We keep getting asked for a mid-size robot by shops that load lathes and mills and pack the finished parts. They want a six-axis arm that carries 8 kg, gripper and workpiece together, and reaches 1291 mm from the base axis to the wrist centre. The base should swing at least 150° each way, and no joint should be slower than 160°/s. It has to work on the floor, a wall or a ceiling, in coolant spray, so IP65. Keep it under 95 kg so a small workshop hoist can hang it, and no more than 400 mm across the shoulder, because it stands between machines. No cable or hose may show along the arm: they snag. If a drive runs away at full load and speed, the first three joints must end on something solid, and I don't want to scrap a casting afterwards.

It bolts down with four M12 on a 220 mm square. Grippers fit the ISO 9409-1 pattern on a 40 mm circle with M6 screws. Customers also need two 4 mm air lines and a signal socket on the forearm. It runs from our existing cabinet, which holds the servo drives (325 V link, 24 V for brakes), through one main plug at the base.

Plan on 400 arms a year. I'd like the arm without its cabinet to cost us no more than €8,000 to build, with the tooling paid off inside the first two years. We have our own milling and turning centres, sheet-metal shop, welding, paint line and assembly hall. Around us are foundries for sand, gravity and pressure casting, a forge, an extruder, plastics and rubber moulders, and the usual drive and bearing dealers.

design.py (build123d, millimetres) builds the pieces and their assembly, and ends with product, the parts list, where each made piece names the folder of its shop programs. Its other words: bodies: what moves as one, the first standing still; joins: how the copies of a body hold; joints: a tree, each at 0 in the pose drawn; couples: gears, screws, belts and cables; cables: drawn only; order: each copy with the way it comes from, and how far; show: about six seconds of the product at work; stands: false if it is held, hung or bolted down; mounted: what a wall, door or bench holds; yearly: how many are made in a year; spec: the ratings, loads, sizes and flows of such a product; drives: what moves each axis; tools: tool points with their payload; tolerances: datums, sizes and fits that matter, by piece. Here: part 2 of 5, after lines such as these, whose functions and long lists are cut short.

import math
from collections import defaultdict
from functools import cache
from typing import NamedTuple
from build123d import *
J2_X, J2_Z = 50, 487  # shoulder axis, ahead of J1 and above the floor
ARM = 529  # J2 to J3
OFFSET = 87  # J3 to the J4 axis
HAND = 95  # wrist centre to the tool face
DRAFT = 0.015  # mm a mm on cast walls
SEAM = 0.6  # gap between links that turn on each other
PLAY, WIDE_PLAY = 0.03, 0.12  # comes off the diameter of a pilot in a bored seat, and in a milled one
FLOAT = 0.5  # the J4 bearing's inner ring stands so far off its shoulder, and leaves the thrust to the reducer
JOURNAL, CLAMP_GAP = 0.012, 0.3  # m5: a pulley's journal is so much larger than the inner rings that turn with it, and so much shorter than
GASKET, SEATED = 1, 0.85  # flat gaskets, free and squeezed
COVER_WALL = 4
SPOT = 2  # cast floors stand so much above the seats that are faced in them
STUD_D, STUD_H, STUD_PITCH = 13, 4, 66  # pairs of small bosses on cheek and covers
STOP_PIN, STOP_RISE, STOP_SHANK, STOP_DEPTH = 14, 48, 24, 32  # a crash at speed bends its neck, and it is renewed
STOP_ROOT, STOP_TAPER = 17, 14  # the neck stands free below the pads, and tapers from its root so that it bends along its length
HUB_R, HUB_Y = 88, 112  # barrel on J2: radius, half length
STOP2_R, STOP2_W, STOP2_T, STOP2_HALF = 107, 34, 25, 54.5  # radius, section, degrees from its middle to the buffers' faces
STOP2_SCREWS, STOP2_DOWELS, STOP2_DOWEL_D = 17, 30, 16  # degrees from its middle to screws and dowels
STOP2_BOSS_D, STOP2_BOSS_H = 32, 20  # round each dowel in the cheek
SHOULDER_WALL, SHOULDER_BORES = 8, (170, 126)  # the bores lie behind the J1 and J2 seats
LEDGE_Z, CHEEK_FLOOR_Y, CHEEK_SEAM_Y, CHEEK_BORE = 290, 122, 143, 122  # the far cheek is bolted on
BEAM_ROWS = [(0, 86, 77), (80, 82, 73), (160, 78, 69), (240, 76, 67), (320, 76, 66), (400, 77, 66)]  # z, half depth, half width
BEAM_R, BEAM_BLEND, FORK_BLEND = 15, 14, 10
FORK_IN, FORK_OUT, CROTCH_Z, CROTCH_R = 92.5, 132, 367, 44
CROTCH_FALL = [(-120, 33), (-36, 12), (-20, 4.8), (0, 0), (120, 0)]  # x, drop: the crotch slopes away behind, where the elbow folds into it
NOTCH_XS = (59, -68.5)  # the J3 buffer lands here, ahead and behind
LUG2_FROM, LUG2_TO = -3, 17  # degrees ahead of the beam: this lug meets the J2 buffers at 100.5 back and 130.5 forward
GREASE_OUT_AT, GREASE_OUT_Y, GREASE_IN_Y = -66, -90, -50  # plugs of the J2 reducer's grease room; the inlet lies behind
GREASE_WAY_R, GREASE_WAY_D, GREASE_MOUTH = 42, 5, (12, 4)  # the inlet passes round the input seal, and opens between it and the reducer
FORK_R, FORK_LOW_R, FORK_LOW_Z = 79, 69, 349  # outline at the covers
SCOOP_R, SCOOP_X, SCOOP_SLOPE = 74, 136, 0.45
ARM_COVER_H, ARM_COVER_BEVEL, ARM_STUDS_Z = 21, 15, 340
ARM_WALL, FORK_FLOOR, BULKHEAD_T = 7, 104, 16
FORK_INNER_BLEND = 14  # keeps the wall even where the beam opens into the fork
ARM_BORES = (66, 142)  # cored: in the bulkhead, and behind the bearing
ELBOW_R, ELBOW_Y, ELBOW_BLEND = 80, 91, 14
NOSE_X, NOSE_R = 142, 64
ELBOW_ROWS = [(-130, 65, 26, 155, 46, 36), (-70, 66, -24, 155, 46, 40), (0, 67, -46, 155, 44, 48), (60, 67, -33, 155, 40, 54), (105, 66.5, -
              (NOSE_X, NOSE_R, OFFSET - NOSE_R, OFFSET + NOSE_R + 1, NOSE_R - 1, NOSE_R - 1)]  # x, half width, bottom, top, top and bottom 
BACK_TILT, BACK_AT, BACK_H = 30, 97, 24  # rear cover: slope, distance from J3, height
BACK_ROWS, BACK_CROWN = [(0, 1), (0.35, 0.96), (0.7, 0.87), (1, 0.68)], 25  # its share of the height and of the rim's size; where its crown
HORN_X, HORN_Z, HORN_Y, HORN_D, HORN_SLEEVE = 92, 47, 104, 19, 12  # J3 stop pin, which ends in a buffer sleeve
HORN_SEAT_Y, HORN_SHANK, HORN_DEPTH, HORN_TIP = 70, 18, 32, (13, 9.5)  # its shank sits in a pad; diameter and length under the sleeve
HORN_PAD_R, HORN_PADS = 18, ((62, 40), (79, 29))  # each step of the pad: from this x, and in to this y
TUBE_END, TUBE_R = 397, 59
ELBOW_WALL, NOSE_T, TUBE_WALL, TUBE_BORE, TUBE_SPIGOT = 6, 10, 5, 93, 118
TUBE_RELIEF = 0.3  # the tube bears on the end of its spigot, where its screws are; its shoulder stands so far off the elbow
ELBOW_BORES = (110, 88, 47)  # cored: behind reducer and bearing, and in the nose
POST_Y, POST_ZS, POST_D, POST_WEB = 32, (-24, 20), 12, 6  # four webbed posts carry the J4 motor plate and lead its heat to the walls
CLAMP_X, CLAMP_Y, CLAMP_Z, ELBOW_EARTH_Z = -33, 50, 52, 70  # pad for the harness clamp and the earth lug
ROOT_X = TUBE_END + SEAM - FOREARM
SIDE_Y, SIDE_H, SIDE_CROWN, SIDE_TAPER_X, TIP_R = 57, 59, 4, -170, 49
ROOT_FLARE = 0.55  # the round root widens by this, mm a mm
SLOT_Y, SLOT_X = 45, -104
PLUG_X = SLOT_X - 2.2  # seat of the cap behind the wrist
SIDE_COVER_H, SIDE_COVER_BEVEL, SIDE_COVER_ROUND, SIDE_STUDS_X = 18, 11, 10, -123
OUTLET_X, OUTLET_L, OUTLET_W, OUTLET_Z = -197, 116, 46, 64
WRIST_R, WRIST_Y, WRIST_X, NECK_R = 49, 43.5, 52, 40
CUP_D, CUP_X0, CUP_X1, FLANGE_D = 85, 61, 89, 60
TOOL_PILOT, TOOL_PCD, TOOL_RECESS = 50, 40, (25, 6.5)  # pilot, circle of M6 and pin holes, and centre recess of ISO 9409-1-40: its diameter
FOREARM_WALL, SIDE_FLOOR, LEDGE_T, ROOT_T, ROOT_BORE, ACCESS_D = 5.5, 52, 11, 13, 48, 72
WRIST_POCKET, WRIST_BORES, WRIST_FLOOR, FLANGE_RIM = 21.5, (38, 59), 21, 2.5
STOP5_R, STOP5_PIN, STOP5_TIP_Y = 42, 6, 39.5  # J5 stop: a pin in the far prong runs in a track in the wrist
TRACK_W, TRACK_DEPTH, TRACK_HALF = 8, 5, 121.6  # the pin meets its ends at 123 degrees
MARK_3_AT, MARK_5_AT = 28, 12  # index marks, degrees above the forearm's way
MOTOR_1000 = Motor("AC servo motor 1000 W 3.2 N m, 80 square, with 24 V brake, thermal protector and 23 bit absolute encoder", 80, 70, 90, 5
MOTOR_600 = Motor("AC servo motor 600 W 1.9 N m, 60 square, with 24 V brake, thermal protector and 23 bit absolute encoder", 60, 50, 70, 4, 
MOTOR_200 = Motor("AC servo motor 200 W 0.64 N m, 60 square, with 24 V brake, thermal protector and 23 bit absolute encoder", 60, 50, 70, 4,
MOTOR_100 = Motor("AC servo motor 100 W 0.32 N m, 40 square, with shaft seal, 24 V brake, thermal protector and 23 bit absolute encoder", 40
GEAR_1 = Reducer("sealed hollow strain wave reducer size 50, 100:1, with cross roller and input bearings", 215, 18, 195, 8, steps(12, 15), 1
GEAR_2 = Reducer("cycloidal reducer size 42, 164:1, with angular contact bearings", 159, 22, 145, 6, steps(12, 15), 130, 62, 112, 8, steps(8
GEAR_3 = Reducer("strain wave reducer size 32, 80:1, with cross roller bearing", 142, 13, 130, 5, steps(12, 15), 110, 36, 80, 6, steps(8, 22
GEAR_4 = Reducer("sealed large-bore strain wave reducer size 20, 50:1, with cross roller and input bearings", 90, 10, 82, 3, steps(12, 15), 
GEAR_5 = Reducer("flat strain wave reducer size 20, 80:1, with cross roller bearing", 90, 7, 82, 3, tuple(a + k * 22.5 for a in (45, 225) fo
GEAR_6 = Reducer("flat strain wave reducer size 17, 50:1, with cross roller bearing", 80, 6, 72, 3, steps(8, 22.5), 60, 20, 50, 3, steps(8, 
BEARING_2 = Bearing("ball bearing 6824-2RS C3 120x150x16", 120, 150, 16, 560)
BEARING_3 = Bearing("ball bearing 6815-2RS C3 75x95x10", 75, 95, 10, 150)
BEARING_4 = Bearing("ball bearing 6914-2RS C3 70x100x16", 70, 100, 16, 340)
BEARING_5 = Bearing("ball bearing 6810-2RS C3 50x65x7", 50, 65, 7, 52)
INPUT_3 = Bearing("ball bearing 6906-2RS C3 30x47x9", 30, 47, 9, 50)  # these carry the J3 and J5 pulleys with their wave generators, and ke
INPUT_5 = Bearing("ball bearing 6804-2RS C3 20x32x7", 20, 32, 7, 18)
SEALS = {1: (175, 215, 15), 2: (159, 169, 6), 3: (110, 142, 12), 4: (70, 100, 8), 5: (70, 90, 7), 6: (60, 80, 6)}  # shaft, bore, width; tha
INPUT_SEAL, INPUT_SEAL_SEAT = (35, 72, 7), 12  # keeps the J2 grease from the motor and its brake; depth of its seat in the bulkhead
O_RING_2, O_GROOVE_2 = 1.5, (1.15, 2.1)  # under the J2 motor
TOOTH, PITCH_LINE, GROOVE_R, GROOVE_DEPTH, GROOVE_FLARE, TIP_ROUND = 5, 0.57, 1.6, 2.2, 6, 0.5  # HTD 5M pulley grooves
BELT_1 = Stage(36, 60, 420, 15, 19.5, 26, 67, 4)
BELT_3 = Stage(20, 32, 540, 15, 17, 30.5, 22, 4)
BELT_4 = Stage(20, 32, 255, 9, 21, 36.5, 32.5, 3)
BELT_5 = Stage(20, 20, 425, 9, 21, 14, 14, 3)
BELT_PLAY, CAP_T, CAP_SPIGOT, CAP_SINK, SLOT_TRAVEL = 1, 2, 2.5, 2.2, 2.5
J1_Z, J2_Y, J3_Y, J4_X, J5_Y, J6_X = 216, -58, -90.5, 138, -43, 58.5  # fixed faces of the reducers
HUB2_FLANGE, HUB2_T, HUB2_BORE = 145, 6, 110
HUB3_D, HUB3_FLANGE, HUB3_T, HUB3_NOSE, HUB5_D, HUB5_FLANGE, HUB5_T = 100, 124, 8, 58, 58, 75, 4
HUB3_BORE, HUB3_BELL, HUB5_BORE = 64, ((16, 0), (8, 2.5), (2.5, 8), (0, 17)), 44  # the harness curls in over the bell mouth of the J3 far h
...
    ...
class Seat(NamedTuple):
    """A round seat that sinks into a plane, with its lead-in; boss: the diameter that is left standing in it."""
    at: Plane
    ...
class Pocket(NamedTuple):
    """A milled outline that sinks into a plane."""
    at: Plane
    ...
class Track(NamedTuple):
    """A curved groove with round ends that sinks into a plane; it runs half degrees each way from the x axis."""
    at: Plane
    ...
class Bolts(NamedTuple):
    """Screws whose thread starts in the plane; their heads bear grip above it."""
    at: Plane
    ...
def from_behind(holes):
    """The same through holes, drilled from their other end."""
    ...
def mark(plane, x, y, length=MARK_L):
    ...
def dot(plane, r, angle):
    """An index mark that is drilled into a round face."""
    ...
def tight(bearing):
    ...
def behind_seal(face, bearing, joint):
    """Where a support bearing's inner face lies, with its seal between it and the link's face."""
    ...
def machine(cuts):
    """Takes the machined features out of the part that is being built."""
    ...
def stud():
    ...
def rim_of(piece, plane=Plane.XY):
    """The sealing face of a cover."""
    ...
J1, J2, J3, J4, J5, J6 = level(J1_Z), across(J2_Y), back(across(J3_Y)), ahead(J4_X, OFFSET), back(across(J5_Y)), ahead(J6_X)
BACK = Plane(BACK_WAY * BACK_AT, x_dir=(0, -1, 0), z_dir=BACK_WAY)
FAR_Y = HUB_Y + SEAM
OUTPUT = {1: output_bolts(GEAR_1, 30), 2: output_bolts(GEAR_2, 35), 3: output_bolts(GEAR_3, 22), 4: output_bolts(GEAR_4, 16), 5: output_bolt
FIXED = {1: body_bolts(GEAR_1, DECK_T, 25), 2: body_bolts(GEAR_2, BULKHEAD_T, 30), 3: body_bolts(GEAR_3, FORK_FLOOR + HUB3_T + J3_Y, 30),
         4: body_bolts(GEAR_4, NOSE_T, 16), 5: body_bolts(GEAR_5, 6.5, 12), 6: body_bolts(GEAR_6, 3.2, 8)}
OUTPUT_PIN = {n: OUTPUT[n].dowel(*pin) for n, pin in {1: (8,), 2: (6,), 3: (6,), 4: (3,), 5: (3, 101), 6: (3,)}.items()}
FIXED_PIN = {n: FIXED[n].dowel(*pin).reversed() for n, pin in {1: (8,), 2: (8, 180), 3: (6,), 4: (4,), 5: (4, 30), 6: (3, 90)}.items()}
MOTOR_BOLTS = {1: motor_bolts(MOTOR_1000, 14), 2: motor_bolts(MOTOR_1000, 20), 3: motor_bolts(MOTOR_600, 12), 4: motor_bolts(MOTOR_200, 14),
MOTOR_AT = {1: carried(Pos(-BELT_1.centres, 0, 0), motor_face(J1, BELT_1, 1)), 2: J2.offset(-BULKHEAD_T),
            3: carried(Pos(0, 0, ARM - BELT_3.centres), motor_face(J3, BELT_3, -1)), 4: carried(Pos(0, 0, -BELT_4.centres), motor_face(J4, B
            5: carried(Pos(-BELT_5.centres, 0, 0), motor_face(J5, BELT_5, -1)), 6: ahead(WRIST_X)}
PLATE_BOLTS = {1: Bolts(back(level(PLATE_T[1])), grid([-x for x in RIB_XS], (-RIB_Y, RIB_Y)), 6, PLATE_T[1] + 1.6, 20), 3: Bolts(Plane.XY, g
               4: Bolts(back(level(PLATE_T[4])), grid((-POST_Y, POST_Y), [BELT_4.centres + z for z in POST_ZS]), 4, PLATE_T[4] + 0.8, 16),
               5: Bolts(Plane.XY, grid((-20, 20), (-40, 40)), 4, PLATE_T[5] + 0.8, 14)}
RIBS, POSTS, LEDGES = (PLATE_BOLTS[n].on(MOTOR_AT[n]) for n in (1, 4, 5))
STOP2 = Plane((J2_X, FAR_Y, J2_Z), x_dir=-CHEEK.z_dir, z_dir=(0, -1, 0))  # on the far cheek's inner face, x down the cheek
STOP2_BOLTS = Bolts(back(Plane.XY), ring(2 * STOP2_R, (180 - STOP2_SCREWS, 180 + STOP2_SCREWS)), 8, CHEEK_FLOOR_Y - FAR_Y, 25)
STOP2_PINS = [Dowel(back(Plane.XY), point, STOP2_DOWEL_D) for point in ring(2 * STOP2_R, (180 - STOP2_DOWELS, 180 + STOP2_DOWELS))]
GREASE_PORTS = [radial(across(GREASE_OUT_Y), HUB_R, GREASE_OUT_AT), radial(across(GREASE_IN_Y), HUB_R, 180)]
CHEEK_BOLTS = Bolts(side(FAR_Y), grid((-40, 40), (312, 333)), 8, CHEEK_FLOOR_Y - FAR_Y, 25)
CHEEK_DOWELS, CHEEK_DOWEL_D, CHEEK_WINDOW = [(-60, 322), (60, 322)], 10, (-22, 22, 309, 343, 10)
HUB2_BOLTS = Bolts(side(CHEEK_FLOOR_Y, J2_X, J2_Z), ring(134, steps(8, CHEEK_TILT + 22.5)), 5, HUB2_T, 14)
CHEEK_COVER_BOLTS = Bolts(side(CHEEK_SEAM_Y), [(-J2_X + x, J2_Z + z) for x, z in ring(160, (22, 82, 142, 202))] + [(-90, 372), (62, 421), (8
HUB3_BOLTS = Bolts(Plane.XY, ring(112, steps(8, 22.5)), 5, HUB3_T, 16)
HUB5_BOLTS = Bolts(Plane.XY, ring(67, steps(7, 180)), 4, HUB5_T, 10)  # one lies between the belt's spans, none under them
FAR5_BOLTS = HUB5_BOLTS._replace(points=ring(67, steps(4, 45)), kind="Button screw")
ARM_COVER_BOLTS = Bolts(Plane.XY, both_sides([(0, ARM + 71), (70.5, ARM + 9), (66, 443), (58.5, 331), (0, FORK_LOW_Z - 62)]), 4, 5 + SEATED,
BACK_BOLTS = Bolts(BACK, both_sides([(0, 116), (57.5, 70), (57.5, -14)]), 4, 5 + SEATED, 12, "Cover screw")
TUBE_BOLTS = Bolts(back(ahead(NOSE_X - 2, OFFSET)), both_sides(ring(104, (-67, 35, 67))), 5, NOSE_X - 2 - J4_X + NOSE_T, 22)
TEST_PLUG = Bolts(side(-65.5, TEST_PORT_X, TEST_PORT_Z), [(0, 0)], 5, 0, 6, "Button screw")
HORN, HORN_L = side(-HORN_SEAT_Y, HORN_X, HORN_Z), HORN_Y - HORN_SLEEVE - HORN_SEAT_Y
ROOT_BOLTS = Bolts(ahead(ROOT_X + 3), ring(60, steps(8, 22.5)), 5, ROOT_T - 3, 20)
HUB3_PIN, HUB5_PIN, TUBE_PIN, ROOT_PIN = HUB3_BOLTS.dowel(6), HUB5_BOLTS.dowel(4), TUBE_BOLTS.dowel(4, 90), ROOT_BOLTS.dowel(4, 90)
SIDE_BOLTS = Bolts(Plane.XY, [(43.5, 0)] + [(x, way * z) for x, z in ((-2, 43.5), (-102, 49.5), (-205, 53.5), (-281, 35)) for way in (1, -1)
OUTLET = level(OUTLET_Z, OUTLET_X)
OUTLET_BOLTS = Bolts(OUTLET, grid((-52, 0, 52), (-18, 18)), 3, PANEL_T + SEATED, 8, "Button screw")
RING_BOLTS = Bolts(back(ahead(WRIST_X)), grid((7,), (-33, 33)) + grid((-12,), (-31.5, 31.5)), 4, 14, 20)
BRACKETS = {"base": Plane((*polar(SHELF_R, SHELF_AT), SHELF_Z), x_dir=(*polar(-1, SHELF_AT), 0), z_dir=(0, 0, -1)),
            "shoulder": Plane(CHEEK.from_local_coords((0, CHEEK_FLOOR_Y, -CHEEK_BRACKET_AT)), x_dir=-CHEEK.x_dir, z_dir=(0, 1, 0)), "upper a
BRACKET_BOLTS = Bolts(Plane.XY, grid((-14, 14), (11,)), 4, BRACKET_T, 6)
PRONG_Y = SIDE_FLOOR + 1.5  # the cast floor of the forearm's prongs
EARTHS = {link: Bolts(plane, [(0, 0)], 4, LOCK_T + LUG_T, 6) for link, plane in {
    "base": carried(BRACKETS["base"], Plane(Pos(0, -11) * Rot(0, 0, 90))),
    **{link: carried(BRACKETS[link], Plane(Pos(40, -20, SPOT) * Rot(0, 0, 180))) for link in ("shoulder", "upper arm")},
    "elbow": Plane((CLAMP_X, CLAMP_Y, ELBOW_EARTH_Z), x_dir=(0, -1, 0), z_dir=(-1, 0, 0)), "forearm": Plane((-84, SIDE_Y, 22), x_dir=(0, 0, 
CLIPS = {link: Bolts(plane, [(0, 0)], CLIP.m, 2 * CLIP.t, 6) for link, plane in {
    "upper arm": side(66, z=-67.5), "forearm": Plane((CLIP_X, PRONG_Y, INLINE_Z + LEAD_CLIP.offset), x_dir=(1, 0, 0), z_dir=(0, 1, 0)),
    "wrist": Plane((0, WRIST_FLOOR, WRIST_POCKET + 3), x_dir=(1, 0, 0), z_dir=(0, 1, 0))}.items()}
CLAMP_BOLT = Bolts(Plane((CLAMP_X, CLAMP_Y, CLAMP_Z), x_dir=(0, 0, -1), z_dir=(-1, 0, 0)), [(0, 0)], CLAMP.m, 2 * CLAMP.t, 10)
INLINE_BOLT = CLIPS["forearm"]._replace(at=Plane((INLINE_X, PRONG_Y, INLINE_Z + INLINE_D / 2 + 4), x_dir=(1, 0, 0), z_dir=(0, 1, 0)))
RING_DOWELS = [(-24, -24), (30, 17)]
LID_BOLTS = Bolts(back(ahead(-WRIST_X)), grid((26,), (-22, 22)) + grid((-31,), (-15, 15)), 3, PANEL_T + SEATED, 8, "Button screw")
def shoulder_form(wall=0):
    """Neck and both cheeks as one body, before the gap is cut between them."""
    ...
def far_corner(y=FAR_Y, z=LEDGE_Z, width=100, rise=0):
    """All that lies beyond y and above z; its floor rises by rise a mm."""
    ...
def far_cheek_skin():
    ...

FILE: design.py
@cache
def far_cheek_room():
    with BuildPart() as room:
        add(shoulder_form(SHOULDER_WALL))
        add(slab(side(CHEEK_FLOOR_Y + SPOT), oblong(-200, 200, LEDGE_Z + 10, 620), CHEEK_SEAM_Y - CHEEK_FLOOR_Y - SPOT), mode=Mode.INTERSECT)
        extrude(section(section_by=side(CHEEK_SEAM_Y - 2), mode=Mode.PRIVATE), 2, dir=(0, 1, 0))  # blunts the rim's inner edge
        add(CHEEK_COVER_BOLTS.bosses(12, -30), mode=Mode.SUBTRACT)
        add([rod(pin.on(STOP2).at, STOP2_BOSS_D, STOP2_BOSS_H, *pin.point) for pin in STOP2_PINS], mode=Mode.SUBTRACT)
        add(slab(side(FAR_Y), oblong(*CHEEK_WINDOW), 13))
    return room.part


def bracket_cuts(link):
    return [Pocket(BRACKETS[link].offset(SPOT), oblong(-BRACKET_W / 2 - 4, BRACKET_W / 2 + 4, -7, BRACKET_FOOT + 5, 9), SPOT), BRACKET_BOLTS.on(BRACKETS[link]).tapped()]


FAR_CHEEK_CUTS = {
    "inside": [Seat(back(side(FAR_Y, J2_X, J2_Z)), CHEEK_BORE, CHEEK_FLOOR_Y + SPOT + 0.5 - FAR_Y), Holes(back(side(FAR_Y)), CHEEK_DOWELS, CHEEK_DOWEL_D, CHEEK_FLOOR_Y + SPOT - FAR_Y, "ream", True),
               Holes(STOP2, ring(2 * STOP2_R, (-STOP2_DOWELS, STOP2_DOWELS)), STOP2_DOWEL_D, STOP2_BOSS_H, "ream", True)],
    "outside": [Seat(HUB2_BOLTS.at.offset(SPOT), HUB2_FLANGE + 2, SPOT, 0), HUB2_BOLTS.tapped(CHEEK_FLOOR_Y - FAR_Y), *(cut for bolts in (CHEEK_BOLTS, STOP2_BOLTS.on(STOP2)) for cut in (bolts.sunk(SPOT), bolts.clear())),
                CHEEK_COVER_BOLTS.tapped(), EARTHS["shoulder"].tapped(), *bracket_cuts("shoulder")]}


@cache
def make_far_cheek():
    with BuildPart() as cheek:
        add(far_cheek_skin())
        add(far_cheek_room(), mode=Mode.SUBTRACT)
        machine(sum(FAR_CHEEK_CUTS.values(), []))
    return cheek.part


def cover_cuts(bolts, height):
    bolts = bolts._replace(at=bolts.at.offset(SEATED), grip=bolts.grip - SEATED)
    return [bolts.sunk(height - bolts.grip), bolts.clear()]


def cover_bosses(bolts, d):
    return [Pos(*p) * Solid.make_cone(d / 2, d / 2 + 1.5, 40, level(-1)) for p in bolts.points]


@cache
def cheek_cover_skin():
    with BuildPart() as skin:
        add(shoulder_form())
        add(far_corner(CHEEK_SEAM_Y + SEATED, LEDGE_Z + 1, rise=DRAFT), mode=Mode.INTERSECT)
    return skin.part


@cache
def cheek_cover_room():
    with BuildPart() as room:
        add(shoulder_form(COVER_WALL))
        add(far_corner(CHEEK_SEAM_Y + SEATED, LEDGE_Z + 14, rise=0.1), mode=Mode.INTERSECT)
        add([CHEEK_COVER_BOLTS.at * boss for boss in cover_bosses(CHEEK_COVER_BOLTS, 12)], mode=Mode.SUBTRACT)
    return room.part


CHEEK_COVER_CUTS = cover_cuts(CHEEK_COVER_BOLTS, 24)


@cache
def make_cheek_cover():
    with BuildPart() as cover:
        add(cheek_cover_skin())
        add(cheek_cover_room(), mode=Mode.SUBTRACT)
        machine(CHEEK_COVER_CUTS)
    return cover.part


# ================================================================ upper arm
def fork_outline(y, grow=0, drop=0):
    return across(y) * lobes(FORK_R + grow, ARM, FORK_LOW_R + grow, FORK_LOW_Z - drop)


@cache
def arm_beam(wall=0):
    with BuildPart() as beam:
        loft([level(z) * drafted(deep - wall, wall - wide, wide - wall, BEAM_R - wall) for z, deep, wide in BEAM_ROWS])
    return beam.part


@cache
def arm_fork(wall=0):
    with BuildPart() as fork:
        loft([fork_outline(-FORK_OUT, -wall), fork_outline(-45, 3 - wall, 20), fork_outline(45, 3 - wall, 20), fork_outline(FORK_OUT, -wall)], ruled=True)
    return fork.part


@cache
def arm_gap(grow=0):
    """The fork's mouth, the scoop that clears the forearm, and the notches in which the J3 stop lands."""
    def mouth(x, fall):
        g = grow + abs(x) * DRAFT
        low, r = CROTCH_Z - max(g, grow + fall), CROTCH_R + g
        return ahead(x) * rounded([(-FORK_IN - g, low, r), (FORK_IN + g, low, r), (FORK_IN + g, 650), (-FORK_IN - g, 650)])

    def notch(x, g):
        return ahead(x) * oblong(-HORN_Y - 1.5 - g, -60, ARM - 92 - 2 * g, ARM - 40 + 2 * g, 8)
    with BuildPart() as gap:
        loft([mouth(*row) for row in CROTCH_FALL], ruled=True)
        with Locations(Plane((SCOOP_X, 0, FORK_LOW_Z), z_dir=(-SCOOP_SLOPE, 0, 1))):
            Cylinder(SCOOP_R + grow, 130)
        for x in NOTCH_XS if not grow else ():
            loft([notch(x, 0), notch(math.copysign(100, x), 1)], ruled=True)
    return gap.part


@cache
def arm_skin():
    with BuildPart() as skin:
        add(arm_beam())
        Cylinder(HUB_R, 2 * HUB_Y, rotation=(90, 0, -90))
        fillet([e for e in skin.edges() if 0 < e.center().Z < HUB_R + 1 and e.bounding_box().max.Z < HUB_R + 1 and abs(e.center().Y) < 90 and e.bounding_box().size.Y < 200], BEAM_BLEND)
        add(slab(across(HUB_Y), sector(HUB_R - 4, STOP2_R + STOP2_W / 2, 90 - LUG2_TO, 90 - LUG2_FROM), HUB_Y - BEAM_ROWS[2][2]))
        add(arm_fork())
        add(arm_gap(), mode=Mode.SUBTRACT)
        wide = BEAM_ROWS[-1][2]
        fillet([e for e in skin.edges() if FORK_LOW_Z - 100 < (e @ 0.5).Z < CROTCH_Z - 7 and -11 < abs((e @ 0.5).Y) - wide < 2 and abs((e @ 1 - e @ 0).Z) > 20], FORK_BLEND)
    return skin.part


# The J3 motor's window; its full lower corners leave the metal a way to the cheek's foot.
FORK_WINDOW = [(x, ARM - BELT_3.centres + z, r) for x, z, r in ((-33, -35, 15), (33, -35, 15), (33, 36, 8), (-33, 36, 8))]
BEARING_2_Y = behind_seal(HUB_Y, BEARING_2, 2)


@cache
def arm_room():
    """The hollows of barrel, beam and cheeks."""
    r, bulkhead, (eye, neck) = HUB_R - ARM_WALL, J2_Y + BULKHEAD_T + SPOT, (d / 2 for d in ARM_BORES)
    with BuildPart() as pocket:
        extrude(side(FORK_OUT) * lobes(FORK_R - ARM_WALL, ARM, FORK_LOW_R - ARM_WALL, FORK_LOW_Z), FORK_FLOOR + SPOT - FORK_OUT)
        add(ARM_COVER_BOLTS.on(side(FORK_OUT)).bosses(10, -30), mode=Mode.SUBTRACT)
        add([slab(side(FORK_FLOOR), oblong(x, x + 40, ARM - 116, ARM - 32, 12), 8) for x in (-88, 48)], mode=Mode.SUBTRACT)
        add(slab(side(FORK_FLOOR + SPOT + 1), rounded(FORK_WINDOW), -21))
    with BuildPart() as room:
        add(arm_fork(ARM_WALL))
        add(slab(across(FORK_IN + 1), oblong(-100, 100, 200, CROTCH_Z + 6), 2 * FORK_IN + 2), mode=Mode.INTERSECT)
        add(arm_beam(ARM_WALL))
        add(arm_gap(ARM_WALL - 1), mode=Mode.SUBTRACT)
        wide = BEAM_ROWS[-1][2] - ARM_WALL
        fillet([e for e in room.edges() if FORK_LOW_Z - 100 < (e @ 0.5).Z < FORK_LOW_Z - 40 and abs(abs((e @ 0.5).Y) - wide) < 2], FORK_INNER_BLEND)
        add(rod(across(-100), 2 * HUB_R, -100 - bulkhead), mode=Mode.SUBTRACT)
        add(spun(back(across(0)), [(0, J2_Y), (eye, J2_Y), (eye, bulkhead), (r, bulkhead, 6), (r, BEARING_2_Y - 8, 4), (neck, BEARING_2_Y - 8), (neck, HUB_Y), (0, HUB_Y)]))
        add(slab(CLIPS["upper arm"].at, oblong(-7, 7, -18, 3, 2), -10), mode=Mode.SUBTRACT)
        add([pocket.part, pocket.part.rotate(Axis.Z, 180)])
    return room.part


def fork_cuts(y):
    floor = side(math.copysign(FORK_FLOOR, y), z=ARM)
    return [Seat(floor.offset(SPOT), HUB3_FLANGE + 1, SPOT, 0), Seat(floor, HUB3_D, FORK_FLOOR - FORK_IN + 0.5), HUB3_BOLTS.on(floor).tapped(FORK_FLOOR - FORK_IN), ARM_COVER_BOLTS.on(side(y)).tapped()]


ARM_CUTS = {
    "near side": [Seat(side(-HUB_Y), SEALS[2][1], SEALS[2][2] + 0.5), Seat(side(-HUB_Y + SEALS[2][2] + 0.5), GEAR_2.d + 3, HUB_Y + J2_Y - SEALS[2][2] - 5.5, 0), Seat(J2.offset(5), GEAR_2.body, 5),
                  Seat(J2, INPUT_SEAL[1], INPUT_SEAL_SEAT), Seat(J2.offset(-INPUT_SEAL_SEAT), MOTOR_1000.pilot, BULKHEAD_T + SPOT + 0.5 - INPUT_SEAL_SEAT, 0),
                  Holes(J2, [(3 - GREASE_WAY_R, 0)], *GREASE_MOUTH, "flat"), Holes(J2, [(-GREASE_WAY_R, 0)], GREASE_WAY_D, GREASE_IN_Y - J2_Y + 2),
                  from_behind(FIXED[2].on(J2).clear()), FIXED_PIN[2].on(J2).below(), from_behind(MOTOR_BOLTS[2].on(MOTOR_AT[2]).tapped(BULKHEAD_T)),
                  mark(side(-HUB_Y), HUB_R, 0), *fork_cuts(-FORK_OUT), HUB3_PIN.on(side(-FORK_FLOOR, z=ARM)).below(FORK_FLOOR - FORK_IN),
                  Pocket(MOTOR_AT[3].offset(SPOT), rounded([(-29, -31.5, 9), (29, -31.5, 9), (51, 10, 9), (51, 71, 9), (-51, 71, 9), (-51, 10, 9)]), SPOT), PLATE_BOLTS[3].on(MOTOR_AT[3]).tapped()],
    "far side": [Seat(side(HUB_Y), tight(BEARING_2), HUB_Y - BEARING_2_Y, 1), Seat(back(MOTOR_AT[2]).offset(SPOT), GEAR_2.body_pcd, SPOT, 0), Seat(back(MOTOR_AT[2]), MOTOR_1000.pilot + 2 * O_GROOVE_2[1], O_GROOVE_2[0], 0),
                 FIXED[2].on(J2).sunk(SPOT), *fork_cuts(FORK_OUT), *bracket_cuts("upper arm"), EARTHS["upper arm"].tapped()],
    "jig": [Holes(GREASE_PORTS[0], [(0, 0)], 6, ARM_WALL + 1, "tap", True), Holes(GREASE_PORTS[1], [(0, 0)], 6, ARM_WALL + 1, "tap"),
            Holes(GREASE_PORTS[1], [(0, 0)], GREASE_WAY_D, HUB_R - GREASE_WAY_R), CLIPS["upper arm"].tapped(), dot(across(-FORK_IN - 4, z=ARM), FORK_R + 1.2, MARK_3_AT)]}


@cache
def make_upper_arm():
    with BuildPart() as arm:
        add(arm_skin())
        add(arm_room(), mode=Mode.SUBTRACT)
        machine(sum(ARM_CUTS.values(), []))
    return arm.part


def arm_cover_form(wall=0):
    """Origin over J2 in the sealing face, y toward J3, z outward."""
    rows = ((0, wall), (4 - 0.4 * wall, wall + 0.2), (ARM_COVER_H - wall, ARM_COVER_BEVEL + 0.45 * wall))
    with BuildPart() as form:
        loft([level(z) * lobes(FORK_R - inset, ARM, FORK_LOW_R - inset, FORK_LOW_Z) for z, inset in rows], ruled=True)
        fillet(form.edges().group_by(Axis.Z)[-1], 7 - wall)
    return form.part


@cache
def arm_cover_skin():
    with BuildPart() as skin:
        add(arm_cover_form())
        with Locations((-STUD_PITCH / 2, ARM_STUDS_Z, ARM_COVER_H), (STUD_PITCH / 2, ARM_STUDS_Z, ARM_COVER_H)):
            add(stud())
    return skin.part


@cache
def arm_cover_room():
    with BuildPart() as room:
        add(arm_cover_form(COVER_WALL))
        add(cover_bosses(ARM_COVER_BOLTS, 12), mode=Mode.SUBTRACT)
    return room.part


ARM_COVER_CUTS = cover_cuts(ARM_COVER_BOLTS.on(level(-SEATED)), ARM_COVER_H)


@cache
def make_arm_cover():
    with BuildPart() as cover:
        add(arm_cover_skin())
        add(arm_cover_room(), mode=Mode.SUBTRACT)
        machine(ARM_COVER_CUTS)
    return cover.part


# ================================================================ elbow and tube
@cache
def elbow_loft(wall=0):
    with BuildPart() as body:
        loft([ahead(x) * drafted(half - wall, low + wall, high - wall, r_high - wall, r_low - wall, 1.6 * DRAFT) for x, half, low, high, r_high, r_low in ELBOW_ROWS])
    return body.part


@cache
def elbow_body(wall=0):
    with BuildPart() as body:
        add(elbow_loft(wall))
        split(bisect_by=BACK, keep=Keep.BOTTOM)
    return body.part


@cache
def elbow_skin():
    def on_barrel(p):
        return abs(math.hypot(p.X, p.Z) - ELBOW_R - (ELBOW_Y - abs(p.Y)) * DRAFT) < 0.05 and abs(p.Y) < ELBOW_Y - ELBOW_BLEND
    with BuildPart() as skin:
        add(elbow_loft())
        add(spun(Plane((0, 0, 0), x_dir=(0, 0, -1), z_dir=(0, 1, 0)), [(0, -ELBOW_Y), (ELBOW_R, -ELBOW_Y), (ELBOW_R + ELBOW_Y * DRAFT, 0), (ELBOW_R, ELBOW_Y), (0, ELBOW_Y)]))
        split(bisect_by=Plane.XZ)
        fillet([e for e in skin.edges() if all(map(on_barrel, (e @ 0, e @ 0.5, e @ 1))) and (e @ 0.5).Y < -0.1], ELBOW_BLEND)
        mirror(about=Plane.XZ)
        add(spun(HORN, [(0, SPOT), (HORN_D / 2 + 1.5, SPOT), (HORN_D / 2 + 2, -3, 4), (HORN_PAD_R, -7), (0, -7)]))
        extrude(ahead(NOSE_X - 66) * drafted(17, 140, 156.5, 2), 58)  # pad on top
        split(bisect_by=BACK, keep=Keep.BOTTOM)
    return skin.part


BEARING_3_Y = behind_seal(ELBOW_Y, BEARING_3, 3)

@cache
def elbow_room():
    """The hollow round the J4 drive."""
    seat, r, (eye, neck, _) = J3_Y + GEAR_3.length, ELBOW_R - ELBOW_WALL, (d / 2 for d in ELBOW_BORES)
    with BuildPart() as room:
        add(elbow_body(ELBOW_WALL))
        split(bisect_by=ahead(J4_X - NOSE_T - SPOT), keep=Keep.BOTTOM)
        add(rod(side(-ELBOW_Y), 2 * ELBOW_R - 2, -ELBOW_Y - seat - 15), mode=Mode.SUBTRACT)
        add(BACK_BOLTS.bosses(11, -14), mode=Mode.SUBTRACT)
        add(spun(back(across(0)), [(0, seat - 3), (eye, seat - 3), (eye, seat + 15), (r, seat + 15, 4), (r, BEARING_3_Y - 4, 6), (neck, BEARING_3_Y - 4), (neck, ELBOW_Y), (0, ELBOW_Y)]))
        add(rod(J4, ELBOW_BORES[2], -NOSE_T - 4))
        long = J4_X - POSTS.at.origin.X
        add(POSTS.bosses(POST_D, -long, SPOT), mode=Mode.SUBTRACT)
        add([slab(POSTS.at.offset(-3), oblong(*sorted((y, 2.2 * y)), z - POST_WEB / 2, z + POST_WEB / 2), 5 - long) for y, z in POSTS.points], mode=Mode.SUBTRACT)
        add([slab(side(-HORN_SEAT_Y), oblong(x, HORN_X + HORN_PAD_R, HORN_Z - HORN_PAD_R, HORN_Z + HORN_PAD_R, 12), y - HORN_SEAT_Y) for x, y in HORN_PADS], mode=Mode.SUBTRACT)
        add(slab(ahead(CLAMP_X), oblong(CLAMP_Y - 7, BEARING_3_Y, CLAMP_Z - 7, ELBOW_EARTH_Z + 7, 4), 13), mode=Mode.SUBTRACT)
    return room.part


NOSE_FLOOR = back(J4.offset(-NOSE_T - SPOT))
ELBOW_CUTS = {
    "near side": [Seat(side(-ELBOW_Y), GEAR_3.d, ELBOW_Y + J3_Y + GEAR_3.length, 1), OUTPUT[3].on(J3).tapped(), OUTPUT_PIN[3].on(J3).below(), mark(side(-ELBOW_Y), *polar(ELBOW_R, MARK_3_AT)),
                  Holes(HORN.offset(SPOT), [(0, 0)], HORN_D + 6, SPOT, "flat"), Holes(HORN, [(0, 0)], HORN_SHANK, HORN_DEPTH + 0.5, "ream"),
                  Holes(TEST_PLUG.at.offset(3), [(0, 0)], 12, 3, "flat"), TEST_PLUG.tapped(8)],
    "far side": [Seat(side(ELBOW_Y), tight(BEARING_3), ELBOW_Y - BEARING_3_Y)],
    "nose": [Seat(ahead(NOSE_X, OFFSET), TUBE_SPIGOT, 2), Seat(ahead(NOSE_X - 2, OFFSET), GEAR_4.body, NOSE_X - 2 - J4_X), from_behind(FIXED[4].on(J4).clear()), FIXED_PIN[4].on(J4).below(),
             from_behind(TUBE_BOLTS.clear()), TUBE_PIN.above(), mark(ahead(NOSE_X, OFFSET), -NOSE_R, 0)],
    "behind the nose": [Seat(NOSE_FLOOR, GEAR_4.body_pcd + SINK[GEAR_4.body_m], SPOT, 0)],
    "inside": [Holes(NOSE_FLOOR, TUBE_BOLTS.points[:2], 15, SPOT, "flat"), Holes(NOSE_FLOOR, TUBE_BOLTS.points[2:], 13, SPOT, "flat"), Holes(POSTS.at.offset(SPOT), POSTS.points, POST_D + 1, SPOT, "flat")],
    "rear": [BACK_BOLTS.tapped()],
    "jig": [POSTS.tapped(), CLAMP_BOLT.tapped(), EARTHS["elbow"].tapped()]}


@cache
def make_elbow():
    with BuildPart() as elbow:
        add(elbow_skin())
        add(elbow_room(), mode=Mode.SUBTRACT)
        machine(sum(ELBOW_CUTS.values(), []))
    return elbow.part


@cache
def elbow_cover_skin(wall=0):
    """Origin in the sealing face, z outward."""
    rim = BACK.to_local_coords(rim_of(elbow_body(wall), BACK)).outer_wire()
    with BuildPart() as form:
        add(Solid.make_loft([shrunk(rim, size, (0, BACK_CROWN), share * (BACK_H - wall)) for share, size in BACK_ROWS]))
    return form.part


@cache
def elbow_cover_room():
    with BuildPart() as room:
        add(elbow_cover_skin(COVER_WALL + 1))
        add(cover_bosses(BACK_BOLTS, 12), mode=Mode.SUBTRACT)
    return room.part


ELBOW_COVER_CUTS = cover_cuts(BACK_BOLTS._replace(at=level(-SEATED)), BACK_H)


@cache
def make_elbow_cover():
    with BuildPart() as cover:
        add(elbow_cover_skin())
        add(elbow_cover_room(), mode=Mode.SUBTRACT)
        machine(ELBOW_COVER_CUTS)
    return cover.part


TUBE_L = TUBE_END - NOSE_X
ON_TUBE = ahead(NOSE_X, OFFSET)
BEARING_4_Z = TUBE_L - 2 - SEALS[4][2] - BEARING_4.width


def tube_skin():
    return spun(Plane.XY, [(0, -2), (NOSE_R, -2), (NOSE_R, 6), (TUBE_R + 0.5, TUBE_L * 0.6, 900), (TUBE_R, TUBE_L), (0, TUBE_L)])


def tube_room():
    r = TUBE_BORE / 2
    return spun(Plane.XY, [(0, -2), (r, -2), (r, 14), (NOSE_R - TUBE_WALL - 1, 26, 8), (TUBE_R - TUBE_WALL + 0.3, TUBE_L * 0.6), (TUBE_R - TUBE_WALL, BEARING_4_Z - 12, 8), (r, BEARING_4_Z - 4), (r, TUBE_L), (0, TUBE_L)])


TUBE_CUTS = {"rear": [Seat(back(level(-2)), 2 * NOSE_R + 8, 2 + TUBE_RELIEF, 0.5, TUBE_SPIGOT - WIDE_PLAY), TUBE_BOLTS.on(ON_TUBE.location.inverse()).tapped(), TUBE_PIN.on(ON_TUBE.location.inverse()).below()],
             "front": [Seat(level(TUBE_L), tight(BEARING_4), TUBE_L - BEARING_4_Z, 1), mark(level(TUBE_L), -TUBE_R, 0)]}


@cache
def make_tube():
    with BuildPart() as tube:
        add(tube_skin())
        add(tube_room(), mode=Mode.SUBTRACT)
        machine(sum(TUBE_CUTS.values(), []))
    return tube.part


# ================================================================ forearm and wrist
def side_outline(inset=0, crown=0):
    """The forearm seen from the side."""
    h, r, x0 = SIDE_H - inset + crown, TIP_R - inset, ROOT_X - 10
    turn = math.atan2(h, SIDE_TAPER_X) - math.acos(r / math.hypot(SIDE_TAPER_X, h))
    tip, low = ((r * math.cos(turn), way * r * math.sin(turn)) for way in (1, -1))
    return Face(Wire([*Wire.make_polygon([tip, (SIDE_TAPER_X, h), (x0, h), (x0, -h), (SIDE_TAPER_X, -h), low], close=False).edges(), Edge.make_three_point_arc(low, (r, 0), tip)]))


def root_cone(wall=0):
    r = TUBE_R - wall * 1.3
    return spun(Plane((0, 0, 0), x_dir=(0, 1, 1), z_dir=(1, 0, 0)), [(0, ROOT_X), (r, ROOT_X), (r, ROOT_X + 2), (r + 80 * ROOT_FLARE, ROOT_X + 82), (r + 80 * ROOT_FLARE, 80), (0, 80)])


@cache
def wrist_slot(grow=0):
    def plan(z):
        g = grow + abs(z) * DRAFT
        return level(z) * rounded([(SLOT_X - g, -SLOT_Y - g, 8 + g), (90, -SLOT_Y - g), (90, SLOT_Y + g), (SLOT_X - g, SLOT_Y + g, 8 + g)])
    with BuildPart() as slot:
        loft([plan(-80), plan(0), plan(80)], ruled=True)
    return slot.part


@cache
def forearm_form(wall=0):
    with BuildPart() as form:
        loft([across(-SIDE_Y) * side_outline(wall), across(0) * side_outline(wall, SIDE_CROWN), across(SIDE_Y) * side_outline(wall)])
        add(root_cone(wall), mode=Mode.INTERSECT)
    return form.part


def outlet_outline():
    return oblong(-OUTLET_L / 2, OUTLET_L / 2, -OUTLET_W / 2, OUTLET_W / 2, 6)


def outlet_window():
    return oblong(-46, 36, -12, 12, 8)


@cache
def forearm_skin():
    with BuildPart() as skin:
        add(forearm_form())
        add(wrist_slot(), mode=Mode.SUBTRACT)
        extrude(OUTLET * outlet_outline(), -5)
    return skin.part


@cache
def forearm_room():
    """The motor bay and the pockets in the fork."""
    with BuildPart() as room:
        add(forearm_form(FOREARM_WALL))
        split(bisect_by=ahead(ROOT_X + ROOT_T + SPOT))
        add(slab(level(-80), oblong(SLOT_X - 8, 90, -PRONG_Y, PRONG_Y, 8), 160), mode=Mode.SUBTRACT)
        for y in (-SIDE_Y, SIDE_Y):
            add(Bolts(across(y), SIDE_BOLTS.points, 3, 0, 0).bosses(9, math.copysign(13, y)), mode=Mode.SUBTRACT)
            add([slab(across(y), oblong(ROOT_X, -277, z - 14, z + 14, 4), math.copysign(13, y)) for z in (-45, 45)], mode=Mode.SUBTRACT)
        for way in (1, -1):  # ledges that carry the motor plate
            add(slab(LEDGES.at.offset(SPOT), oblong(-28, 28, way * 50 - 16, way * 50 + 16, 5), -LEDGE_T - SPOT), mode=Mode.SUBTRACT)
        add(EARTHS["forearm"].bosses(12, -8), mode=Mode.SUBTRACT)
        add(slab(OUTLET, outlet_outline(), -10), mode=Mode.SUBTRACT)
        add(slab(OUTLET, outlet_window(), -14))
        add(rod(ahead(ROOT_X), ROOT_BORE - 2 * SPOT, ROOT_T + 4))
    return room.part


def tip_cuts(y, hub):
    floor = side(math.copysign(SIDE_FLOOR, y))
    bolts = SIDE_BOLTS._replace(at=side(y), points=[(x if y < 0 else -x, z) for x, z in SIDE_BOLTS.points])
    return [Seat(side(math.copysign(PRONG_Y, y)), HUB5_FLANGE + 1, PRONG_Y - SIDE_FLOOR, 0), Seat(floor, HUB5_D, SIDE_FLOOR - SLOT_Y + 0.5), hub.on(floor).tapped(SIDE_FLOOR - SLOT_Y), bolts.tapped()]


FOREARM_CUTS = {
    "near side": [*tip_cuts(-SIDE_Y, HUB5_BOLTS), HUB5_PIN.on(side(-SIDE_FLOOR)).below(SIDE_FLOOR - SLOT_Y), mark(side(-SIDE_Y), *polar(TIP_R, MARK_5_AT), SIDE_Y - SLOT_Y),
                  Pocket(LEDGES.at.offset(SPOT), oblong(-37, 37, -48.5, 48.5, 9), SPOT), LEDGES.tapped(LEDGE_T)],
    "far side": [*tip_cuts(SIDE_Y, FAR5_BOLTS), Holes(side(PRONG_Y), [(STOP5_R, 0)], STOP5_PIN, PRONG_Y - SLOT_Y, "ream", True), CLIPS["forearm"].tapped(), INLINE_BOLT.tapped(), EARTHS["forearm"].tapped()],
    "root": [Seat(back(ahead(ROOT_X)), BEARING_4.bore, 3), Seat(back(ROOT_BOLTS.at), ROOT_BORE, ROOT_T + SPOT - 2.5), from_behind(ROOT_BOLTS.clear()), ROOT_PIN.above(), mark(back(ahead(ROOT_X)), TUBE_R, 0)],
    "tip": [Seat(ahead(PLUG_X + 3), ACCESS_D + 6, 3, 0), Seat(ahead(PLUG_X), ACCESS_D, 6.5, 0)],
    "inside": [Seat(ahead(ROOT_X + ROOT_T + SPOT), 70, SPOT, 0)],
    "top": [OUTLET_BOLTS.tapped()]}


@cache
def make_forearm():
    with BuildPart() as forearm:
        add(forearm_skin())
        add(forearm_room(), mode=Mode.SUBTRACT)
        machine(sum(FOREARM_CUTS.values(), []))
    return forearm.part


SIDE_STUDS = grid((SIDE_STUDS_X,), (-STUD_PITCH / 2, STUD_PITCH / 2))


def side_cover_form(wall=0):
    """Origin on J5 in the sealing face, x as on the forearm, z outward."""
    rows = ((0, wall), (6 - 0.4 * wall, wall + 0.2), (SIDE_COVER_H - wall, SIDE_COVER_BEVEL + 0.45 * wall))
    with BuildPart() as form:
        loft([level(z) * side_outline(inset) for z, inset in rows], ruled=True)
        add(Pos(0, 0, -SIDE_Y - SEATED) * root_cone(wall), mode=Mode.INTERSECT)
        split(bisect_by=Plane((ROOT_X + 8 + 3 * wall, 0, 0), z_dir=(1, 0, -0.1)))
        top = form.faces().filter_by(Plane.XY).sort_by(Axis.Z)[-1]
        corners = [e for e in form.edges() if (e @ 0.5).X < SIDE_TAPER_X - 70 and abs((e @ 0.5).Y) > 40 and rows[1][0] + 1 < (e @ 0.5).Z < rows[2][0] - 1]
        fillet([*top.edges(), *corners], SIDE_COVER_ROUND - wall)
    return form.part


@cache
def side_cover_skin():
    with BuildPart() as skin:
        add(side_cover_form())
        with Locations(level(SIDE_COVER_H)), Locations(*SIDE_STUDS):
            add(stud())
    return skin.part


@cache
def side_cover_room():
    with BuildPart() as room:
        add(side_cover_form(COVER_WALL - 0.5))
        add([*cover_bosses(SIDE_BOLTS, 9), *(rod(level(SIDE_COVER_H), 12, -5.5, *p) for p in SIDE_STUDS)], mode=Mode.SUBTRACT)
    return room.part


SIDE_COVER_CUTS = [*cover_cuts(SIDE_BOLTS.on(level(-SEATED)), SIDE_COVER_H), Holes(level(SIDE_COVER_H + STUD_H), SIDE_STUDS, 4, 5.5, "tap")]


@cache
def make_side_cover():
    with BuildPart() as cover:
        add(side_cover_skin())
        add(side_cover_room(), mode=Mode.SUBTRACT)
        machine(SIDE_COVER_CUTS)
    return cover.part


@cache
def wrist_skin():
    with BuildPart() as skin:
        add(spun(Plane((0, 0, 0), x_dir=(0, 0, -1), z_dir=(0, 1, 0)), [(0, -WRIST_Y), (WRIST_R, -WRIST_Y), (WRIST_R + 1.6 * WRIST_Y * DRAFT, 0), (WRIST_R, WRIST_Y), (0, WRIST_Y)]))
        Cylinder(NECK_R, 2 * WRIST_X, rotation=(0, 90, 0))
    return skin.part


def wrist_pocket():
    """The section round the J6 motor, with the way for its cable."""
    p = WRIST_POCKET
    return rounded([(-p, -p, 4), (p, -p, 4), (p, -9, 3), (32, -9, 4), (32, 9, 4), (p, 9, 3), (p, p, 4), (-p, p, 4)])


@cache
def wrist_room():
    with BuildPart() as room:
        extrude(ahead(0) * wrist_pocket(), WRIST_X, both=True)
        add(rod(side(WRIST_Y), WRIST_BORES[1] - 2 * SPOT, WRIST_FLOOR + SPOT - WRIST_Y))
        add(slab(side(WRIST_Y), (disc(WRIST_BORES[1] - 2 * SPOT) & oblong(-WRIST_R, WRIST_R, -WRIST_POCKET, WRIST_POCKET)).face(), WRIST_FLOOR - 1 - WRIST_Y))
        add(rod(side(-WRIST_Y), WRIST_BORES[0], WRIST_POCKET - 1 - WRIST_Y))
    return room.part


BEARING_5_Y = behind_seal(WRIST_Y, BEARING_5, 5)
WRIST_CUTS = {
    "near side": [Seat(side(-WRIST_Y), GEAR_5.d, WRIST_Y + J5_Y + GEAR_5.length), OUTPUT[5].on(J5).tapped(), OUTPUT_PIN[5].on(J5).below(), mark(side(-WRIST_Y), *polar(WRIST_R, MARK_5_AT))],
    "far side": [Seat(side(WRIST_Y), tight(BEARING_5), WRIST_Y - BEARING_5_Y), Seat(side(BEARING_5_Y), WRIST_BORES[1], BEARING_5_Y - WRIST_FLOOR, 0), CLIPS["wrist"].tapped(),
                 Track(side(WRIST_Y), STOP5_R, TRACK_HALF, TRACK_W, TRACK_DEPTH)],
    "rear": [RING_BOLTS.sunk(2 * WRIST_X - RING_BOLTS.grip), LID_BOLTS.tapped()],
    "front": [from_behind(RING_BOLTS.clear()), Holes(ahead(WRIST_X), RING_DOWELS, 3, DOWEL_L[3] - 4, "ream")]}


@cache
def make_wrist():
    with BuildPart() as wrist:
        add(wrist_skin())
        add(wrist_room(), mode=Mode.SUBTRACT)
        machine(sum(WRIST_CUTS.values(), []))
    return wrist.part


def pilot(d):
    return (d - PLAY) / 2


def wide_pilot(d):
    return (d - WIDE_PLAY) / 2


def gear_pilot(d):
    return pilot(d) if d <= 100 else wide_pilot(d)


def through_from(z, bolts, thick, d=None, kind="drill"):
    """Holes for these screws, through a piece whose top lies at z."""
    points = [tuple(bolts.at.from_local_coords((x, y, 0)))[:2] for x, y in bolts.points]
    return Holes(level(z), points, d or (bolts.m if kind == "tap" else CLEAR[bolts.m]), thick, kind, True)


def drive_hub_profile(gear, d, flange, floor, thick, inside):
    """inside: the outline from the flange's outer face through the bore."""
    return chamfered([(pilot(gear.recess), 2, 0.4), (pilot(gear.recess), 0), (wide_pilot(d), 0, 0.8), (wide_pilot(d), -floor), (flange / 2, -floor), (flange / 2, -floor - thick, 0.5), *inside])


def far_hub_profile(bearing, d, flange, thick, floor, inner, seat, bore, mouth=((1.5, 0), (0, 1.5))):
    """The bearing's inner ring floats on the journal, and the seal runs beside it."""
    step = [(pilot(bearing.bore), inner - floor), (wide_pilot(d), inner - floor, 0.5), (wide_pilot(d), 0)] if d else [(pilot(bearing.bore), 0)]
    return chamfered([(bore / 2, seat - floor, 1), (pilot(bearing.bore), seat - floor, 1), *step, (flange / 2, 0), (flange / 2, thick, 0.5), *((bore / 2 + wider, thick - deep) for wider, deep in mouth)])


def tip_radius(teeth):
    return round(teeth * TOOTH / (2 * math.pi) - PITCH_LINE, 2)


def driven_profile(gear, stage):
    r, bore, neck, recess = tip_radius(stage.large), gear.bore / 2, gear.shaft / 2 + 2.5, (stage.pcd + HEAD[stage.m][0]) / 2 + 1
    face, end = -gear.reach, -stage.drop - stage.width - BELT_PLAY
    return chamfered([(bore, face), (gear.shaft / 2, face), (gear.shaft / 2, face + 2, 0.4), (neck, face + 2, 0.4), (neck, -stage.drop), (r, -stage.drop), (r, end), (recess, end, 0.4), (recess, -stage.drop - 2), (bore, -stage.drop - 2)])


def shaft_pulley_profile(gear, stage, bearing, shoulder):
    """A pulley that is its own shaft, pressed into its bearings: a spigot centres the wave generator, which clamps the inner rings against the shoulder."""
    r, face, end, journal = tip_radius(stage.large), -gear.reach, -stage.drop - stage.width - BELT_PLAY, (bearing.bore + JOURNAL) / 2
    return chamfered([(0, face + 2), (pilot(gear.bore), face + 2, 0.4), (pilot(gear.bore), face - CLAMP_GAP), (journal, face - CLAMP_GAP, 0.5), (journal, shoulder[1]), shoulder,
                      (shoulder[0], -stage.drop), (r, -stage.drop), (r, end), (0, end)])


def motor_pulley_profile(motor, stage):
    r, end, hub = tip_radius(stage.small), stage.rise + stage.width + BELT_PLAY, motor.shaft / 2 + 5
    return chamfered([(motor.shaft / 2, 4, 0.4), (hub, 4, 0.4), (hub, stage.rise - 1.5), (r + 2, stage.rise - 1.5), (r + 2, stage.rise), (r, stage.rise), (r, end), (motor.shaft / 2, end, 0.4)])


HUB3_FLOOR, HUB5_FLOOR = FORK_FLOOR + J3_Y, SIDE_FLOOR + J5_Y
SHAFT_X = J4_X + GEAR_4.length
SHAFT_L, SHAFT_SEAT = TUBE_END + SEAM + 3 - SHAFT_X, NOSE_X + BEARING_4_Z - FLOAT - SHAFT_X
RIM_Z, CUP_Z0, CUP_Z1, TOOL_Z, RING_Z = GEAR_6.length + FLANGE_RIM, CUP_X0 - J6_X, CUP_X1 - J6_X, HAND - J6_X, WRIST_X - J6_X
INPUT_3_Z, PULLEY_3_Z, INPUT_5_Z = -GEAR_3.reach - INPUT_3.width, 1 - BELT_3.drop, -GEAR_5.reach - 2 * INPUT_5.width  # outer faces of the pulleys' bearings
SPACER_Z = PULLEY_3_Z + INPUT_3.width
CARTRIDGE_Z, LINER_Z = HUB5_T + CARTRIDGE_FLOOR, BEARING_5_Y - SIDE_FLOOR  # from the seat of the J5 far hub: the cartridge's floor and inner end
LID_Z, LID_R, LINER_R = CARTRIDGE_Z + CARTRIDGE_ROOM, CARTRIDGE_R + 0.5, HUB5_BORE / 2 - CARTRIDGE_WALL
COLLAR_R = SHAFT_BORE / 2 + 1.5  # the J4 sleeve's collar is shut in between shaft and reducer
DRIVEN = {1: (GEAR_1, BELT_1), 3: (GEAR_3, BELT_3), 4: (GEAR_4, BELT_4), 5: (GEAR_5, BELT_5)}
DRIVING = {"J1 motor pulley": (MOTOR_1000, BELT_1), "J3 motor pulley": (MOTOR_600, BELT_3), "Wrist motor pulley": (MOTOR_200, BELT_4)}
PROFILES = {
    "J1 sleeve": chamfered([(SLEEVE_1[1] / 2, -SLEEVE_1[2], 1), (SLEEVE_1[0] / 2, -SLEEVE_1[2], 0.5), (SLEEVE_1[0] / 2, 0), (SLEEVE_FLANGE / 2, 0), (SLEEVE_FLANGE / 2, 3, 0.5), (SLEEVE_1[1] / 2, 3, 1.5)]),
    "J4 sleeve": chamfered([(SLEEVE_4[1] / 2, -SLEEVE_4[2], 0.5), (SLEEVE_4[0] / 2, -SLEEVE_4[2], 0.4), (SLEEVE_4[0] / 2, -2.3), (COLLAR_R - 0.1, -2.3), (COLLAR_R - 0.1, 1),
                            (SHAFT_BORE / 2 + 0.04, 1), (SHAFT_BORE / 2 + 0.04, 9, 0.8), (SLEEVE_4[1] / 2, 9, 2)]),
    "Stop pin": chamfered([(0, -STOP_DEPTH), (STOP_SHANK / 2 + 0.025, -STOP_DEPTH, 1), (STOP_SHANK / 2 + 0.025, 0, 0.5), (STOP_ROOT / 2, 0, 1),
                           (STOP_PIN / 2, STOP_TAPER), (STOP_PIN / 2, STOP_RISE, 1), (0, STOP_RISE)]),
    "J3 stop pin": chamfered([(0, -HORN_DEPTH), (HORN_SHANK / 2 + 0.02, -HORN_DEPTH, 1), (HORN_SHANK / 2 + 0.02, 0), (HORN_D / 2, 0), (HORN_D / 2, HORN_L, 0.4), (HORN_TIP[0] / 2, HORN_L),
                              (HORN_TIP[0] / 2, HORN_L + HORN_TIP[1], 0.8), (0, HORN_L + HORN_TIP[1])]),
    "J3 spacer": chamfered([(INPUT_3.bore / 2 + 0.06, SPACER_Z, 0.3), (INPUT_3.bore / 2 + 2.5, SPACER_Z, 0.3), (INPUT_3.bore / 2 + 2.5, INPUT_3_Z, 0.3), (INPUT_3.bore / 2 + 0.06, INPUT_3_Z, 0.3)]),
    "Lead cartridge": chamfered([(LINER_R, LINER_Z, 0.6), (HUB5_BORE / 2 + 0.045, LINER_Z, 0.5), (HUB5_BORE / 2 + 0.045, HUB5_T), (CARTRIDGE_R + CARTRIDGE_WALL, HUB5_T, 0.4),
                                 (CARTRIDGE_R + CARTRIDGE_WALL, LID_Z + CARTRIDGE_LID), (LID_R, LID_Z + CARTRIDGE_LID, 0.3), (LID_R, LID_Z), (CARTRIDGE_R, LID_Z), (CARTRIDGE_R, CARTRIDGE_Z), (LINER_R, CARTRIDGE_Z, 1.2)]),
    "Cartridge lid": chamfered([(0, CARTRIDGE_Z), (CARTRIDGE_CORE / 2, CARTRIDGE_Z, 1.5), (CARTRIDGE_CORE / 2, LID_Z), (LID_R + 0.045, LID_Z, 0.3), (LID_R + 0.045, LID_Z + CARTRIDGE_LID, 0.3), (0, LID_Z + CARTRIDGE_LID)]),
    "J2 far hub": far_hub_profile(BEARING_2, 0, HUB2_FLANGE, HUB2_T, CHEEK_FLOOR_Y, 0, BEARING_2_Y, HUB2_BORE),
    "J3 drive hub": drive_hub_profile(GEAR_3, HUB3_D, HUB3_FLANGE, HUB3_FLOOR, HUB3_T, [
        (HUB3_NOSE / 2, -HUB3_FLOOR - HUB3_T), (HUB3_NOSE / 2, PULLEY_3_Z, 0.5), (tight(INPUT_3) / 2, PULLEY_3_Z, 0.4), (tight(INPUT_3) / 2, SPACER_Z),
        (INPUT_3.d / 2 - 2, SPACER_Z), (INPUT_3.d / 2 - 2, INPUT_3_Z), (tight(INPUT_3) / 2, INPUT_3_Z), (tight(INPUT_3) / 2, 2, 0.4)]),
    "J5 drive hub": drive_hub_profile(GEAR_5, HUB5_D, HUB5_FLANGE, HUB5_FLOOR, HUB5_T, [
        (tight(INPUT_5) / 2, INPUT_5_Z, 0.4), (tight(INPUT_5) / 2, -GEAR_5.reach), (INPUT_5.d / 2 - 1.5, -GEAR_5.reach), (INPUT_5.d / 2 - 1.5, 2)]),
    "J3 far hub": far_hub_profile(BEARING_3, HUB3_D, HUB3_FLANGE, HUB3_T, FORK_FLOOR, FORK_IN + 0.5, BEARING_3_Y, HUB3_BORE, HUB3_BELL),
    "J5 far hub": far_hub_profile(BEARING_5, HUB5_D, HUB5_FLANGE, HUB5_T, SIDE_FLOOR, SLOT_Y, BEARING_5_Y, HUB5_BORE),
    "J4 shaft": chamfered([(SHAFT_BORE / 2, 1, 0.4), (COLLAR_R, 1), (COLLAR_R, -2, 0.4), (wide_pilot(SHAFT_PILOT), -2, 0.4), (wide_pilot(SHAFT_PILOT), 0), (GEAR_4.d / 2, 0, 0.4), (GEAR_4.d / 2, 10, 0.5), (SHAFT_D / 2, 10), (SHAFT_D / 2, SHAFT_SEAT),
                           (pilot(BEARING_4.bore), SHAFT_SEAT), (pilot(BEARING_4.bore), SHAFT_L - 4), (wide_pilot(BEARING_4.bore), SHAFT_L - 3.5), (wide_pilot(BEARING_4.bore), SHAFT_L, 0.8), (SHAFT_BORE / 2, SHAFT_L, 0.8)]),
    "Wrist ring": chamfered([(MOTOR_100.pilot / 2, RING_Z, 0.4), (CUP_D / 2, RING_Z, 1), (CUP_D / 2, CUP_Z0 - 0.5, 0.4), (GEAR_6.body / 2, CUP_Z0 - 0.5, 0.4), (GEAR_6.body / 2, 0), (MOTOR_100.pilot / 2, 0)]),
    "Nose": chamfered([(GEAR_6.d / 2, CUP_Z0, 0.5), (CUP_D / 2, CUP_Z0, 0.4), (CUP_D / 2, CUP_Z1, 1), (FLANGE_D / 2, CUP_Z1, 0.6), (FLANGE_D / 2, RIM_Z, 0.5), (GEAR_6.d / 2, RIM_Z)]),
    "Tool flange": chamfered([(0, GEAR_6.length), (pilot(GEAR_6.d) - 0.2, GEAR_6.length), (pilot(GEAR_6.d) - 0.2, RIM_Z, 0.5), (pilot(FLANGE_D), RIM_Z), (pilot(FLANGE_D), CUP_Z1 + 0.5, 0.6), (TOOL_PILOT / 2, CUP_Z1 + 0.5), (TOOL_PILOT / 2, TOOL_Z, 0.6), (0, TOOL_Z)]),
    "J1 pulley": driven_profile(*DRIVEN[1]),
    "J3 pulley": shaft_pulley_profile(*DRIVEN[3], INPUT_3, (INPUT_3.bore / 2 + 2.4, PULLEY_3_Z)),
    "J4 pulley": driven_profile(*DRIVEN[4]),
    "J5 pulley": shaft_pulley_profile(*DRIVEN[5], INPUT_5, (INPUT_5.bore / 2 + 1.7, INPUT_5_Z)),
    "Small pulley cap": chamfered([(0, -CAP_SPIGOT), (MOTOR_200.shaft / 2 - 0.1, -CAP_SPIGOT, 0.4), (MOTOR_200.shaft / 2 - 0.1, 0), (tip_radius(BELT_4.small) + 2, 0), (tip_radius(BELT_4.small) + 2, CAP_T, 0.4), (0, CAP_T)]),
    **{name: motor_pulley_profile(*parts) for name, parts in DRIVING.items()}}
HUB3_SEAT, HUB5_SEAT = back(level(-HUB3_FLOOR)), back(level(-HUB5_FLOOR))
CAP_BOLT = Bolts(level(-CAP_SPIGOT), [(0, 0)], MOTOR_200.m, CAP_SPIGOT + CAP_T - CAP_SINK, 12, "Button screw")
